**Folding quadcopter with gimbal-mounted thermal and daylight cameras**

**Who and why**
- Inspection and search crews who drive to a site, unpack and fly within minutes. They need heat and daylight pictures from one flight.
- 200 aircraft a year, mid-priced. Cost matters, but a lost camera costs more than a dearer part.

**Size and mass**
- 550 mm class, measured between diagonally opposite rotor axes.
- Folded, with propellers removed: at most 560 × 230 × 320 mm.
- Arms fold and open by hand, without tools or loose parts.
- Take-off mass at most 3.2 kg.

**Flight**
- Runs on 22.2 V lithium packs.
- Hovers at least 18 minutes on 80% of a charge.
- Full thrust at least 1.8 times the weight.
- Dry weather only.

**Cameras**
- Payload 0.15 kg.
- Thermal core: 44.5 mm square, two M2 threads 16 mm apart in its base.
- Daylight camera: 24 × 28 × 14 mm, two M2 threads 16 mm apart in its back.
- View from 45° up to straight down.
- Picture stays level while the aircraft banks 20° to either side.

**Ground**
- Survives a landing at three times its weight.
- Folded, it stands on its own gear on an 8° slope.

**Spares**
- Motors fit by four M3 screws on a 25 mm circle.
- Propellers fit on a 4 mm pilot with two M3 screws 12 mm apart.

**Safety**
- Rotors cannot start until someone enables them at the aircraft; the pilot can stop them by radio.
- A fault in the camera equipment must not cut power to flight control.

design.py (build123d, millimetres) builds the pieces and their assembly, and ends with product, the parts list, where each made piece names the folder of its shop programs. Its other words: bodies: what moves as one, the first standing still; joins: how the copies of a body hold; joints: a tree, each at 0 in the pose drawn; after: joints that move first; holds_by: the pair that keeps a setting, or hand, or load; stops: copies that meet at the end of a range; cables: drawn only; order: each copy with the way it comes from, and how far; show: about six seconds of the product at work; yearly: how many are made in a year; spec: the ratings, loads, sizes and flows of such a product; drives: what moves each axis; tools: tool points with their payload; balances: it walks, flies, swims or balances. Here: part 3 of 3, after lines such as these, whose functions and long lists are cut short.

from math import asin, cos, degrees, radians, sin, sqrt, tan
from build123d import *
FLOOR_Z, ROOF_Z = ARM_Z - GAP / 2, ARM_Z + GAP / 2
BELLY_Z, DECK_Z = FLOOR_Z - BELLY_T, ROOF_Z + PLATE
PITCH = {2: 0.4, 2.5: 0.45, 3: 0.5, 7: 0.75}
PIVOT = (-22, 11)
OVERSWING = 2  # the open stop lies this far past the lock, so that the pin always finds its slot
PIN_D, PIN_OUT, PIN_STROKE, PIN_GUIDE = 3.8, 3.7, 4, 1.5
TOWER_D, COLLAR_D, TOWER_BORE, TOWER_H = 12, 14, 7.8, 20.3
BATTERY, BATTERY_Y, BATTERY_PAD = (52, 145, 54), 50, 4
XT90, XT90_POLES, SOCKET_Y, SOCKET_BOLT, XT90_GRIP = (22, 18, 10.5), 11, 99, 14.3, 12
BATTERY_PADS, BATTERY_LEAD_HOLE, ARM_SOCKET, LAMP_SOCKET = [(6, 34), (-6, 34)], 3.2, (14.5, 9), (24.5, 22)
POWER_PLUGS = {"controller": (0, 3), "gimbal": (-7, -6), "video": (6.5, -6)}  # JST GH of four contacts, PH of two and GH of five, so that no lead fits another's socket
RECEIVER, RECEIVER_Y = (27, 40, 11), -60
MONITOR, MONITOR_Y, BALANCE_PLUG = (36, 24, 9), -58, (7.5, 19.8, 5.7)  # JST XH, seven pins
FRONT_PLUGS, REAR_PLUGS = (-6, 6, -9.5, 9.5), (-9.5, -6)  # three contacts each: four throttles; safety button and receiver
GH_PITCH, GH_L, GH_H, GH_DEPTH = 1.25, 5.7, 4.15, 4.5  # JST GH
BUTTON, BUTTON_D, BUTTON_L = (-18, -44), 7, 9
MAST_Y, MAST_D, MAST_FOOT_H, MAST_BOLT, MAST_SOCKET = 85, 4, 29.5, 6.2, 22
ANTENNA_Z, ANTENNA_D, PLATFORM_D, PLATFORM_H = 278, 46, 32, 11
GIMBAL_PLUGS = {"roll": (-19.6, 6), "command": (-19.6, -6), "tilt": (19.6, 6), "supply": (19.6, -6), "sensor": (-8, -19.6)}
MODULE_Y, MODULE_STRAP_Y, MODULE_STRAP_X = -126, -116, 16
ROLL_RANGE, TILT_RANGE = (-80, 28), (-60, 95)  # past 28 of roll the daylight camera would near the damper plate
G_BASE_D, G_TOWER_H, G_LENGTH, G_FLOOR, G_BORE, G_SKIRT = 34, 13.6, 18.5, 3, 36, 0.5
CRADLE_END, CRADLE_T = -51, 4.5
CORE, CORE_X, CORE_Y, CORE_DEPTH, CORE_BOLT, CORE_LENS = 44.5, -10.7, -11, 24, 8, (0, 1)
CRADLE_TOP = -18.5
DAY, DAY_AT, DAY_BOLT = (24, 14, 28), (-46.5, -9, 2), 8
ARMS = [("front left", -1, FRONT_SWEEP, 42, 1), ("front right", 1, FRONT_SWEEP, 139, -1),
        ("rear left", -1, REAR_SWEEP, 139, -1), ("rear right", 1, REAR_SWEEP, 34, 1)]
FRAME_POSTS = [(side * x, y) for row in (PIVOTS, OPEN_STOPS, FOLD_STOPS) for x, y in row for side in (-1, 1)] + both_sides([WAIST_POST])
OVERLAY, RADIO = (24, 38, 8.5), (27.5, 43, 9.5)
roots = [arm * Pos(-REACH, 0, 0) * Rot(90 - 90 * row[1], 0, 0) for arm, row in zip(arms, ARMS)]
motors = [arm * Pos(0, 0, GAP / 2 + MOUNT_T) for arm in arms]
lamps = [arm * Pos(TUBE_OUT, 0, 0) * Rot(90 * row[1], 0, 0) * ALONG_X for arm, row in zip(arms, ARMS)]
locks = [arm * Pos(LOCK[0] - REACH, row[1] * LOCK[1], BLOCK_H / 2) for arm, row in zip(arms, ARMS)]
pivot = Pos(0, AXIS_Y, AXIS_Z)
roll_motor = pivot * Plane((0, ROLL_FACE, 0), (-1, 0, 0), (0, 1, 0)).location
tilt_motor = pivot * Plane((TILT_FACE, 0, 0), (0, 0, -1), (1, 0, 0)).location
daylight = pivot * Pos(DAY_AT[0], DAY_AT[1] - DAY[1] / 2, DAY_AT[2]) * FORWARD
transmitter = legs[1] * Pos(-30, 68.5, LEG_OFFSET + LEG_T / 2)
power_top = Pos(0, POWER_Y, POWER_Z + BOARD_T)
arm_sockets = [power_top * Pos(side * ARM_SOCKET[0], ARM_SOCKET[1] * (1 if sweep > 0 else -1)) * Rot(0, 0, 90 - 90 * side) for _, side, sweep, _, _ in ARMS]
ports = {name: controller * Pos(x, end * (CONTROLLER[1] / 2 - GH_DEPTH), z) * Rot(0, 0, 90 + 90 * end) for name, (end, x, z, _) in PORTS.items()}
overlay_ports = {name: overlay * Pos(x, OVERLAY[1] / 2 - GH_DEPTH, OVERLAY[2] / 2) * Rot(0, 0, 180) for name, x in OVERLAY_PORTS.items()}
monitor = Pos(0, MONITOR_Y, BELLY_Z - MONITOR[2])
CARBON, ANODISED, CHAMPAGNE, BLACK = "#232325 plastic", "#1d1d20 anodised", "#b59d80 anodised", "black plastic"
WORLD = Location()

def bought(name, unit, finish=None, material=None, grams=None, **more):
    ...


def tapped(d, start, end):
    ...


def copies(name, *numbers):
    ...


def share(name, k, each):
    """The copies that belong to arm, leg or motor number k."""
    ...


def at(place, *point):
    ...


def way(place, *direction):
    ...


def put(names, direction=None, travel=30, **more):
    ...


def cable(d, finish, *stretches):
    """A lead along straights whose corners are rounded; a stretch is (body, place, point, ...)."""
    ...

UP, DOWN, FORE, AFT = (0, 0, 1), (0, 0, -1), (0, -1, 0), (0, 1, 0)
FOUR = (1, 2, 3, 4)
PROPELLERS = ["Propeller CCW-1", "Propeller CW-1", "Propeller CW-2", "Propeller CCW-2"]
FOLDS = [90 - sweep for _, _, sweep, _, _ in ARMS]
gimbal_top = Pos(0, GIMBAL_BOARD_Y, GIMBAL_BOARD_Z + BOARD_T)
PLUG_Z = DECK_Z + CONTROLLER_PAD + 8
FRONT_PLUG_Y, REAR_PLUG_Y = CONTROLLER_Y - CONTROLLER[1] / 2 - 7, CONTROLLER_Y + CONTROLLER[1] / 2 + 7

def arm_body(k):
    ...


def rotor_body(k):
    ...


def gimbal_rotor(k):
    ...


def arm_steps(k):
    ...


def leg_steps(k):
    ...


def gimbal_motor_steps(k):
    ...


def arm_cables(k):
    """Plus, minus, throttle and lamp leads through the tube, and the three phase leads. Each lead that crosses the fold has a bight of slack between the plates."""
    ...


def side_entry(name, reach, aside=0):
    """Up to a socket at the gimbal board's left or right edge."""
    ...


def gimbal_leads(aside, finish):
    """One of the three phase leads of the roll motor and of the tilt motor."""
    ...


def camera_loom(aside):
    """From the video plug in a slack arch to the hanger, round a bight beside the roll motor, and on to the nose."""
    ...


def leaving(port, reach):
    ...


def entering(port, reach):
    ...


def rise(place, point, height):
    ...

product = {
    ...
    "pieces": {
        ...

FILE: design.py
        **bought("Signal plug", "JST GH plug, 4 contacts", "#d8d0c4 plastic", "PA6", 0.15), **bought("Antenna plug", "JST GH plug, 6 contacts", "#d8d0c4 plastic", "PA6", 0.2),
        **bought("Safety button", "lit safety push button, M7 bush", BLACK, "ABS", 2,
                 threads=[{"male": True, "d": BUTTON_D, "pitch": PITCH[BUTTON_D], "from": [0, 0, 0], "to": [0, 0, -BUTTON_L]}]),
        **bought("Button nut", "panel nut M7 x 0.75", "nickel", "brass", 0.5, threads=[tapped(BUTTON_D, (0, 0, 0), (0, 0, 2))]),
        **bought("Receiver", "2.4 GHz radio receiver 5 V", BLACK, "ABS", 14),
        **bought("Antenna", "satellite antenna with compass 5 V", "#4a4a4d plastic", "ABS", 20),
        **bought("Radome", "satellite antenna with compass 5 V", "white plastic", "ABS", 7),
        **bought("Telemetry radio", "900 MHz telemetry radio 5 V", "#1b1c20 plastic", "ABS", 16),
        **bought("Video overlay", "video overlay unit 12 V", BLACK, "ABS", 14),
        **bought("Video transmitter", "5.8 GHz video transmitter 12 V 3 W with stub antenna", BLACK, "aluminium", 24),
        **bought("Damper", "gimbal damper ball 18 x 17", "#38383b plastic", "rubber", 3),
        **bought("Safety cord", "stainless steel cord 1 x 100, 500 N, with crimp sleeve", "stainless steel", "stainless steel", 0.5, flexible=True),
        **bought("Thermal camera", "thermal camera core 640 x 512, 5 V 1.2 W, with 19 mm lens", "#242325 paint", "aluminium", 108,
                 threads=[tapped(2, (x, -CORE / 2, CORE_Y - 1), (x, 5 - CORE / 2, CORE_Y - 1)) for x in (-CORE_BOLT, CORE_BOLT)]),
        **bought("Thermal lens", "thermal camera core 640 x 512, 5 V 1.2 W, with 19 mm lens", "chrome", "glass", 2),
        **bought("Daylight camera", "daylight camera 12 V 1 W", BLACK, "aluminium", 24, threads=[tapped(2, (0, y, -DAY[1]), (0, y, 5 - DAY[1])) for y in (-DAY_BOLT, DAY_BOLT)]),
        **bought("Daylight lens", "daylight camera 12 V 1 W", "#2a1c1c plastic", "glass", 0.5),
        **bought("Video switch", "two-way video switch 12 V with select input and 5 V output", BLACK, "ABS", 6),
        **bought("Video plug", "keyed video plug, 6 pins", BLACK, "PA6", 0.5),
        **bought("Gimbal sensor", "inertial sensor module MPU-6050, 5 V", "#d8d0c4 plastic", "FR4", 2),
        **{name: {"bought": size, "finish": "blackened steel"} for size, names in {
            "ISO7380 M3x5": ["Motor screw"], "ISO7380 M3x6": ["Frame screw", "Tray screw"], "ISO7380 M3x8": ["Belly screw", "Tray post screw", "Leg screw", "Bracket screw"],
            "ISO7380 M3x12": ["Power board screw", "Rail screw"], "ISO7380 M3x16": ["Propeller screw"],
            "ISO7380 M2.5x6": ["Socket screw", "Hanger screw"], "ISO7380 M2.5x10": ["Deck screw", "Gimbal board screw"], "ISO7380 M2.5x12": ["Skid screw"],
            "ISO4762 M2.5x16": ["Clamp screw", "Pinch screw"], "ISO4762 M2x8": ["Thermal camera screw"], "ISO4762 M2x5": ["Daylight camera screw"],
            "ISO4026 M2x6": ["Grub screw"], "ISO10642 M2.5x8": ["Hub screw", "ESC plate screw"], "TAPPING 2.9x9.5": ["Mast screw"], "TAPPING 2.2x9.5": ["Camera bracket screw"],
            "ISO4032 M3": ["Nut M3"], "ISO4032 M2.5": ["Skid nut", "Deck nut", "Gimbal board nut"]}.items() for name in names},
        **bought("Gimbal motor screw", "ISO4762 M3x8", "stainless steel"), **bought("Inner clamp screw", "ISO4762 M2.5x16", "brass"),
    },
    # The hanger and its plate ride on the four rubber dampers, but count as part of the frame
    "bodies": {
        "frame": ["Bottom plate-1"],
        **{f"{ARMS[k - 1][0]} arm": arm_body(k) for k in FOUR},
        **{f"{ARMS[k - 1][0]} rotor": rotor_body(k) for k in FOUR},
        **{f"{ARMS[k - 1][0]} lock": [f"Lock pin-{k}"] for k in FOUR},
        "yoke": ["Yoke-1", *gimbal_rotor(1), "Gimbal motor base-2", "Lead grommet-2", "Gimbal stator-2", "Gimbal winding-2", *share("Bearing outer", 6, 2),
                 *share("Gimbal motor screw", 2, 4), *share("Stop pin", 2, 2)],
        "cradle": ["Cradle-1", *gimbal_rotor(2), "Thermal camera-1", "Thermal lens-1", "Camera bracket-1", "Daylight camera-1", "Daylight lens-1", "Video switch-1", "Video plug-1",
                   "Gimbal sensor-1", *[c for name in ("Thermal camera screw", "Camera bracket screw", "Daylight camera screw") for c in copies(name, 1, 2)]],
    },
    # Every screw in metal and every nut takes medium thread locker, which is not listed
    # The bearings' outer rings and the gimbal bells also take retaining compound, and the straps close by hook and loop
    "joins": [
        *[join for k in FOUR for join in (
            [f"Root block-{k}", f"Arm tube-{k}", "clamp"], *[[f"{end} {half} clamp-{k}", f"Arm tube-{k}", "clamp"] for end in ("Inner", "Outer") for half in ("upper", "lower")],
            [f"ESC pad-{k}", f"ESC plate-{k}", "glue"], [f"ESC pad-{k}", f"Speed controller-{k}", "glue"], *[[c, f"Speed controller-{k}", "tie"] for c in share("Cable tie", k, 2)],
            *[[c, f"Arm tube-{k}", "glue"] for c in share("Tube bush", k, 2)], [f"Lamp lens-{k}", f"Tube bush-{2 * k}", "glue"], [f"Lamp-{k}", f"Lamp lens-{k}", "glue"],
            [f"Lock plunger-{k}", f"Root block-{k}", "press"], [f"Tube dowel-{2 * k - 1}", f"Root block-{k}", "press"], [f"Tube dowel-{2 * k}", f"Inner lower clamp-{k}", "press"],
            [f"Arm socket-{k}", "Power board-1", "solder"], [f"Arm plug-{k}", f"Arm socket-{k}", "press"], *[[c, f"Speed controller-{k}", "press"] for c in share("Phase plug", k, 3)],
            [f"Stop pin-{k}", "Hanger-1" if k < 3 else "Yoke-1", "press"],
            [f"Stator-{k}", f"Motor base-{k}", "glue"], [f"Flux ring-{k}", f"Bell-{k}", "glue"], [f"Magnets-{k}", f"Flux ring-{k}", "glue"], [f"Motor shaft-{k}", f"Bell-{k}", "press"],
            *[[c, f"Motor base-{k}", "press"] for c in share("Bearing outer", k, 2)], *[[c, f"Motor shaft-{k}", "press"] for c in share("Bearing inner", k, 2)],
            [f"E-clip-{k}", f"Motor shaft-{k}", "snap"],
            [f"Skid clamp-{k}", f"Skid-{(k + 1) // 2}", "glue"], [f"Skid tip-{k}", f"Skid-{(k + 1) // 2}", "glue"],
            [f"Damper-{k}", "Nose deck-1", "snap"], [f"Damper-{k}", "Damper plate-1", "snap"])],
        *[join for k in (1, 2) for join in (
            [f"Gimbal stator-{k}", f"Gimbal motor base-{k}", "glue"], [f"Lead grommet-{k}", f"Gimbal motor base-{k}", "glue"],
            [f"Gimbal magnets-{k}", f"Gimbal bell-{k}", "glue"], [f"Gimbal shaft-{k}", f"Gimbal bell-{k}", "press"],
            *[[c, f"Gimbal motor base-{k}", "press"] for c in share("Bearing outer", k + 4, 2)], *[[c, f"Gimbal shaft-{k}", "press"] for c in share("Bearing inner", k + 4, 2)],
            [f"E-clip-{k + 4}", f"Gimbal shaft-{k}", "snap"], [f"Battery strap-{k}", "Battery-1", "tie"], [f"Battery strap-{k}", "Battery tray-1", "tie"])],
        ["Battery pad-1", "Battery tray-1", "glue"], ["Battery plug-1", "Battery socket-1", "press"], ["Receiver-1", "Bottom plate-1", "glue"],
        ["Controller pad-1", "Top plate-1", "glue"], ["Controller pad-1", "Flight controller-1", "glue"],
        ["Cell monitor-1", "Bottom plate-1", "glue"], ["Balance plug-1", "Cell monitor-1", "press"],
        *[[c, "Flight controller-1", "press"] for c in share("Servo plug", 1, len(FRONT_PLUGS + REAR_PLUGS)) + copies("Signal plug", *FOUR) + ["Antenna plug-1"]],
        *[[c, "Video overlay-1", "press"] for c in copies("Signal plug", 5, 6, 7)],
        ["Mast-1", "Mast foot-1", "glue"], ["Mast-1", "Mast platform-1", "glue"], ["Antenna-1", "Mast platform-1", "glue"], ["Mast tie-1", "Mast-1", "tie"],
        ["Video transmitter-1", "Leg-2", "glue"], ["Video overlay-1", "Nose deck-1", "glue"], ["Telemetry radio-1", "Video overlay-1", "glue"],
        ["Safety cord-1", "Nose deck-1", "tie"], ["Module strap-1", "Telemetry radio-1", "tie"], ["Video switch-1", "Camera bracket-1", "glue"], ["Video plug-1", "Video switch-1", "press"], ["Gimbal sensor-1", "Cradle-1", "glue"],
    ],
    "joints": [
        # A spring pin locks each arm open; pressed in, it lets the arm fold for the case, and the pivot's friction keeps it folded.
        # That friction alone is more than a rotor's peak torque, or the arm's weight with the aircraft on its side.
        *[{"name": f"{name} fold", "type": "hinge", "on": "frame", "moves": f"{name} arm", "at": at(roots[k], *PIVOT, 0), "axis": [0, 0, side], "range": [-OVERSWING, FOLDS[k]],
           "holds_by": [f"Disc spring-{k + 1}", f"Pivot shim-{k + 1}"],
           "after": {f"{name} lock": PIN_STROKE, **({f"{ARMS[k + 2][0]} lock": PIN_STROKE, f"{ARMS[k + 2][0]} fold": FOLDS[k + 2]} if sweep < 0 else {})}}
          for k, (name, side, sweep, _, _) in enumerate(ARMS)],
        *[{"name": f"{row[0]} lock", "type": "slide", "on": f"{row[0]} arm", "moves": f"{row[0]} lock", "at": at(lock, 0, 0, 0), "axis": list(DOWN), "range": [0, PIN_STROKE],
           "holds_by": [f"Lock plunger-{k}", f"Lock pin-{k}"]} for k, lock, row in zip(FOUR, locks, ARMS)],
        *[{"name": f"{row[0]} rotor", "type": "hinge", "on": f"{row[0]} arm", "moves": f"{row[0]} rotor", "at": at(motor, 0, 0, TOWER_H / 2), "axis": [0, 0, row[4]]}
          for motor, row in zip(motors, ARMS)],
        # Both ranges end on pins. The gimbal board takes each joint's angle from its sensor and the aircraft's attitude, and keeps 3 degrees off the pins;
        # while the cameras are to stay level, the flight controller banks no more than 25 degrees.
        {"name": "gimbal roll", "type": "hinge", "on": "frame", "moves": "yoke", "at": at(roll_motor, 0, 0, G_TOWER_H / 2), "axis": [0, 1, 0], "range": list(ROLL_RANGE)},
        {"name": "gimbal tilt", "type": "hinge", "on": "yoke", "moves": "cradle", "at": at(tilt_motor, 0, 0, G_TOWER_H / 2), "axis": [1, 0, 0], "range": list(TILT_RANGE)},
    ],
    "stops": [
        *[stop for k in FOUR for stop in (
            {"joint": f"{ARMS[k - 1][0]} fold", "at": -OVERSWING, "between": [f"Root block-{k}", f"Spacer post-{k + 4}"]},
            {"joint": f"{ARMS[k - 1][0]} fold", "at": FOLDS[k - 1], "between": [f"Root block-{k}", f"Spacer post-{k + 8}"]},
            *[{"joint": f"{ARMS[k - 1][0]} lock", "at": end, "between": [f"Lock pin-{k}", f"Lock plunger-{k}"]} for end in (0, PIN_STROKE)])],
        *[{"joint": "gimbal roll", "at": end, "between": ["Yoke-1", pin]} for end, pin in zip(ROLL_RANGE, share("Stop pin", 1, 2))],
        *[{"joint": "gimbal tilt", "at": end, "between": ["Cradle-1", pin]} for end, pin in zip(TILT_RANGE, share("Stop pin", 2, 2))],
    ],
    "drives": [
        # 380 rpm/V gives 0.025 N m an ampere: 8 A for good, 18 A at the peak.
        # A rotor hovers at 4850 rpm and 0.13 N m; at 7000 rpm and 0.27 N m it lifts 14 N, and the four lift twice the weight.
        *[{"joint": f"{ARMS[k - 1][0]} rotor", "by": [f"Stator-{k}", f"Magnets-{k}"], "rated": 0.2, "peak": 0.45, "speed": 42000, "brake": False} for k in FOUR],
        *[{"joint": joint, "by": [f"Gimbal stator-{k}", f"Gimbal magnets-{k}"], "rated": 0.06, "peak": 0.1, "speed": 200, "brake": False}
          for k, joint in ((1, "gimbal roll"), (2, "gimbal tilt"))],
    ],
    # The two cameras are the rated payload.
    "tools": [{"on": "Cradle-1", "at": at(pivot, CORE_X, 0, 0), "payload_kg": 0.15}],
    "balances": True,
    # Rails:
    #   22.2 V, 14 A in hover, 50 A at full throttle and 74 A at the peak: battery, 10 AWG pair, XT90 plug (the isolator), shunt on the power board,
    #     XT30 plug and 16 AWG pair to each speed controller (18 A at the peak), three bullet plugs and phase leads to each motor
    #   12 V, 2.3 A at the peak: 3 A fuse and converter on the power board, then a fuse for each branch: gimbal board (2 A); video overlay, transmitter,
    #     and video switch with both cameras (1 A); four lamps (0.25 A)
    #   5 V, 1 A: a 1.5 A fuse and a converter of its own; flight controller, and through it receiver, antenna, telemetry radio and safety button
    # Signals:
    #   rotors: throttle lead (3 contacts) from the flight controller to each speed controller, which senses the rotor from the winding voltage
    #   roll and tilt motors: one three-phase bridge each on the gimbal board (0.8 A); feedback by the sensor lead (5 V, SDA, SCL, GND);
    #     the pilot's commands and the aircraft's attitude from the flight controller (TX, RX, GND)
    #   supply lead, power board to flight controller: 5 V, current, voltage, GND; cell voltages: balance lead, cell monitor, receiver
    #   antenna with compass: 5 V, TX, RX, SCL, SDA, GND; telemetry radio: 5 V, TX, RX, GND; receiver: 5 V, serial, GND
    #   video: both cameras, switch, overlay, transmitter; a select lead from the receiver works the switch, and the flight controller feeds the overlay (TX, RX, GND)
    #   stop: the safety button and the radio's kill switch make the flight controller cut all four throttles
    "cables": [
        *[lead for k in FOUR for lead in arm_cables(k)],
        *[lead for finish, (x, y), pole in zip(("red rubber", "black rubber"), BATTERY_PADS, (XT90_POLES / 2, -XT90_POLES / 2)) for lead in (
            cable(5.5, finish, ("frame", WORLD, (x, BATTERY_Y + BATTERY[1] / 2, 62), (x, 144, 62)),
                  ("frame", Pos(pole, SOCKET_Y, FLOOR_Z + XT90[2] / 2), (0, 45, 0), (0, XT90[1] / 2 + XT90_GRIP, 0))),
            cable(5.5, finish, ("frame", Pos(pole, SOCKET_Y, FLOOR_Z + XT90[2] / 2), (0, -XT90[1] / 2, 0), (0, -19, 0)), ("frame", power_top, (x, y + 14, 2.8), (x, y, 2.8))))],
        # supply, receiver, button, antenna, radio and overlay at the flight controller
        cable(1.5, "red rubber", rise(power_top, POWER_PLUGS["controller"], 12), ("frame", WORLD, (0.5, 45, 115.6)), entering(ports["supply"], 15)),
        cable(1.3, "black rubber", ("frame", WORLD, (-6, RECEIVER_Y + RECEIVER[1] / 2, 105), (-6, -33, 105), (-6, -24, 117.5), (REAR_PLUGS[1], 45, 117.5), (REAR_PLUGS[1], 45, PLUG_Z),
                                    (REAR_PLUGS[1], REAR_PLUG_Y, PLUG_Z))),
        cable(1.2, "black rubber", ("frame", WORLD, (*BUTTON, DECK_Z - BUTTON_L), (*BUTTON, 106), (-9.5, -36, 106), (-9.5, -28, 117.5), (REAR_PLUGS[0], 45, 117.5),
                                    (REAR_PLUGS[0], 45, PLUG_Z), (REAR_PLUGS[0], REAR_PLUG_Y, PLUG_Z))),
        cable(2, "black rubber", ("frame", Pos(0, MAST_Y, ANTENNA_Z), (0, -25, 3), (0, -32, 3), (0, -32, -10), (0, -3.2, -12), (0, -3.2, -21), (0, -3.2, -34), (-4.5, -5, -60), (-11, -9, -112)),
              ("frame", WORLD, (-10, 68, 133)), entering(ports["antenna"], 16)),
        cable(1.5, "grey rubber", leaving(ports["radio"], 26), ("frame", WORLD, (0, -85, 147), (0, MODULE_Y - 1 + RADIO[1] / 2, 147))),
        cable(1.3, "grey rubber", leaving(ports["overlay"], 30), entering(overlay_ports["data"], 22)),
        # balance lead and cell monitor
        cable(1.3, "blue rubber", ("frame", monitor, ((MONITOR[0] + BALANCE_PLUG[0]) / 2, 0, 3.8), (35, 0, 3.8)),
              ("frame", WORLD, (38, -46, 78), (22, -42, 58), (18, BATTERY_Y - BATTERY[1] / 2, 56))),

        cable(1.3, "black rubber", ("frame", monitor, (12, MONITOR[1] / 2, 4.5), (12, 19, 4.5)), ("frame", WORLD, (30, -39, 90.5), (30, -49, 102), (RECEIVER[0] / 2, -53, 102))),
        # the gimbal board's supply and command leads, slack across the dampers
        cable(1.5, "red rubber", rise(power_top, POWER_PLUGS["gimbal"], 11), ("frame", WORLD, (-3, -12, 113), (-3, -40, 113), (15, -80, 113), (15, -96, 114), (16, -104, 128.5),
                                                                                (22, -124, 128.5), (37, -131, 127)), side_entry("supply", 17)),
        cable(1.3, "orange rubber", leaving(ports["gimbal"], 15), ("frame", WORLD, (8.5, 45, 117.5), (8.5, -46, 117.5), (-15, -80, 116), (-15, -96, 116), (-16, -104, 129),
                                                                    (-24, -126, 129), (-32, -131, 131), (-31, -139, 135), (-45, -143, 130)), side_entry("command", 25)),
        # video: supply to overlay and transmitter, signal to the transmitter
        cable(1.5, "red rubber", rise(power_top, (POWER_PLUGS["video"][0] - 1.5 * GH_PITCH, POWER_PLUGS["video"][1]), 11), ("frame", WORLD, (5, -62, 115), (5, -64, 138.5)),
              entering(overlay_ports["supply and transmitter"] * Pos(1.3, 0, 0), 18)),
        cable(1.5, "black rubber", rise(power_top, (POWER_PLUGS["video"][0] + 1.5 * GH_PITCH, POWER_PLUGS["video"][1]), 10), ("frame", WORLD, (39.5, 31, 113.6), (39.5, 31, 88), (54, 14, 82)),
              ("frame", transmitter, (32, 0, 6), (18, 0, 6))),
        cable(2.2, "#4a3426 rubber", ("frame", transmitter, (-18, 5, 8), (-28, 5, 10)), ("frame", WORLD, (70, -76, 65), (52, -82, 65), (45, -95, 92), (38, -96, 110), (9, -95, 110)),
              entering(overlay_ports["supply and transmitter"] * Pos(-1.3, 0, 0), 11)),
        *[lead for n, finish in ((-1, "black rubber"), (0, "red rubber"), (1, "black rubber")) for lead in gimbal_leads(0.9 * n, finish)],
        cable(1.2, "yellow rubber", ("cradle", pivot, (3, 3.5, CRADLE_TOP - CRADLE_T - 1), (3, 24, CRADLE_TOP - CRADLE_T - 1), (0, 26, 0)),
              ("frame", WORLD, (-22, -120, 66), (-23, -117, 84), (-3, -119, 103), (-2, -137, 104), (-2, -146, 118), (-1, -173, 118)),
              ("frame", gimbal_top, (GIMBAL_PLUGS["sensor"][0], -30, 2), (*GIMBAL_PLUGS["sensor"], 2))),
        # both cameras to the switch; from its plug, supply and video to the overlay and the select lead to the receiver
        cable(1.2, "black rubber", ("cradle", pivot, (CORE_X - 12, CORE_Y + CORE_DEPTH + 6, 8), (CORE_X - 12, 25, 8), (-43, 25, 8), (-43, 14.5, 8))),
        cable(1.2, "black rubber", ("cradle", daylight, (0, DAY[2] / 2, -7), (0, 23, -7), (0, 23, -36), (0, 10, -36), (0, 10, -30))),
        cable(2, "black rubber", *camera_loom(0), ("frame", WORLD, (-7.5, -95, 116)), entering(overlay_ports["cameras"], 11)),
        cable(1, "black rubber", *camera_loom(-1.1), ("frame", WORLD, (-8, -97, 104), (-8, RECEIVER_Y - RECEIVER[1] / 2, 104))),
    ],
    "order": [
        {"group": "power", "steps": [put("Power board-1"), put(copies("Arm socket", *FOUR), UP, 10)]},
        put("Bottom plate-1"), put(share("Spacer post", 1, 18), UP), put(share("Belly screw", 1, 18), DOWN),
        put("Battery socket-1", UP), put(copies("Socket screw", 1, 2), DOWN), put(copies("Tray post", *FOUR), DOWN), put(copies("Tray post screw", *FOUR), UP),
        put(copies("Board spacer", *FOUR), UP), put("@power", UP), put(copies("Power board screw", *FOUR), UP), put(copies("Nut M3", *FOUR), DOWN), put("Receiver-1", UP),
        put("Battery tray-1", DOWN), put(copies("Tray screw", *FOUR), DOWN), put("Battery pad-1", DOWN), put("Cell monitor-1", DOWN),
        leg_steps(1), leg_steps(2), put("@leg 1", DOWN), put("@leg 2", DOWN), put(share("Bracket screw", 1, 6), UP), put("Video transmitter-1", (0.8, 0, -0.6), 30),
        *[{"group": f"lamp {k}", "steps": [put(f"Lamp lens-{k}"), put(f"Lamp-{k}", way(lamps[k - 1], *DOWN), 15)]} for k in FOUR],
        put(copies("Disc spring", *FOUR), UP), put(copies("Pivot shim", *FOUR), UP),
        *[step for k in FOUR for step in (*arm_steps(k), put(f"@arm {k}", UP, 60), put(f"Arm plug-{k}", way(arm_sockets[k - 1], 1, 0, 0), 10))], put(copies("Pivot washer", *FOUR), UP),
        # Every lead is plugged into the power board now, while it lies open, and its other end is led out; those of the arms and lamps stay within reach from the sides.
        {"group": "deck", "steps": [put("Top plate-1"), put("Mast foot-1", UP), put(copies("Mast screw", 1, 2), DOWN), put("Safety button-1", UP), put("Button nut-1", DOWN)]},
        put("@deck", UP, 60), put(share("Frame screw", 1, len(FRAME_POSTS)), UP),
        put("Controller pad-1", UP), put(["Flight controller-1", "Controller lid-1"], UP),
        put(copies("Signal plug", 1, 2), FORE, 12), put([*copies("Signal plug", 3, 4), "Antenna plug-1"], AFT, 12),
        put(copies("Servo plug", *FOUR), FORE, 12), put(copies("Servo plug", 5, 6), AFT, 12),
        put("Mast-1", UP), put("Mast platform-1", UP), put(["Antenna-1", "Radome-1"], UP), put("Mast tie-1", in_place="tied"),
        *gimbal_motor_steps(1), *gimbal_motor_steps(2),
        {"group": "pod", "steps": [put("Camera bracket-1"), put(["Daylight camera-1", "Daylight lens-1"], FORE), put(copies("Daylight camera screw", 1, 2), AFT),
                                   put("Video switch-1", AFT), put("Video plug-1", (-1, 0, 0), 15)]},
        {"group": "roll stage", "steps": [put("Yoke-1"), put(share("Stop pin", 2, 2), (-1, 0, 0), 15), put("@gimbal motor 2", (1, 0, 0)), put(share("Gimbal motor screw", 2, 4), (-1, 0, 0))]},
        {"group": "board plate", "steps": [put("Damper plate-1"), put(share("Board spacer", 2, 4), UP), put("Gimbal board-1", UP), put(copies("Gimbal board screw", *FOUR), UP),
                                           put(copies("Gimbal board nut", *FOUR), DOWN, 10)]},
        {"group": "gimbal", "steps": [
            put("Hanger-1"), put(share("Stop pin", 1, 2), FORE, 15), put("@gimbal motor 1", AFT), put(share("Gimbal motor screw", 1, 4), FORE),
            put("@roll stage", FORE, 40), put(share("Hub screw", 1, 4), FORE), put("Cradle-1", (-1, 0, 0), 20), put(share("Hub screw", 2, 4), (-1, 0, 0)),
            put(["Thermal camera-1", "Thermal lens-1"], UP, 50), put(copies("Thermal camera screw", 1, 2), DOWN), put("@pod", UP, 50),
            put(copies("Camera bracket screw", 1, 2), DOWN), put("Gimbal sensor-1", DOWN),
            put("@board plate", UP), put(copies("Hanger screw", *FOUR), UP), put(copies("Damper", *FOUR), UP)]},
        {"group": "nose", "steps": [put("Nose deck-1"), put(copies("Nose rail", 1, 2), UP), put(copies("Deck screw", *FOUR), UP), put(copies("Deck nut", *FOUR), DOWN),
                                    put("Video overlay-1", UP), put("Telemetry radio-1", UP), put("Module strap-1", in_place="tied"), put("@gimbal", DOWN),
                                    put("Safety cord-1", in_place="tied")]},
        put("@nose", FORE, 120), put(copies("Rail screw", *FOUR), UP), put(copies("Signal plug", 5, 6, 7), AFT, 10),
        *[step for k in FOUR for step in (put(PROPELLERS[k - 1], UP), put(f"Propeller cap-{k}", UP), put(share("Propeller screw", k, 2), UP))],
        put("Battery-1", AFT, 170), put(copies("Battery strap", 1, 2), in_place="tied"), put("Balance plug-1", (1, 0, 0), 10), put("Battery plug-1", AFT),
    ],
    "show": [
        {"move": {**{f"{row[0]} rotor": 720 * n for row in ARMS}, "gimbal tilt": tilt, "gimbal roll": roll}, "seconds": 1.2, "steady": True}
        for n, (tilt, roll) in enumerate([(45, 0), (90, 0), (20, 25), (-30, -25), (0, 0)], 1)],
    "spec": {"grams": 2800, "volts": 22.2, "mates": [["Motor base-1", "PCD 25"]],
             # a landing at three times the weight, and a rotor's full thrust
             "loads": [{"on": "Battery tray-1", "newtons": 55, "way": list(DOWN)}, {"on": "Motor base-2", "newtons": 14, "way": list(UP)}]},
}
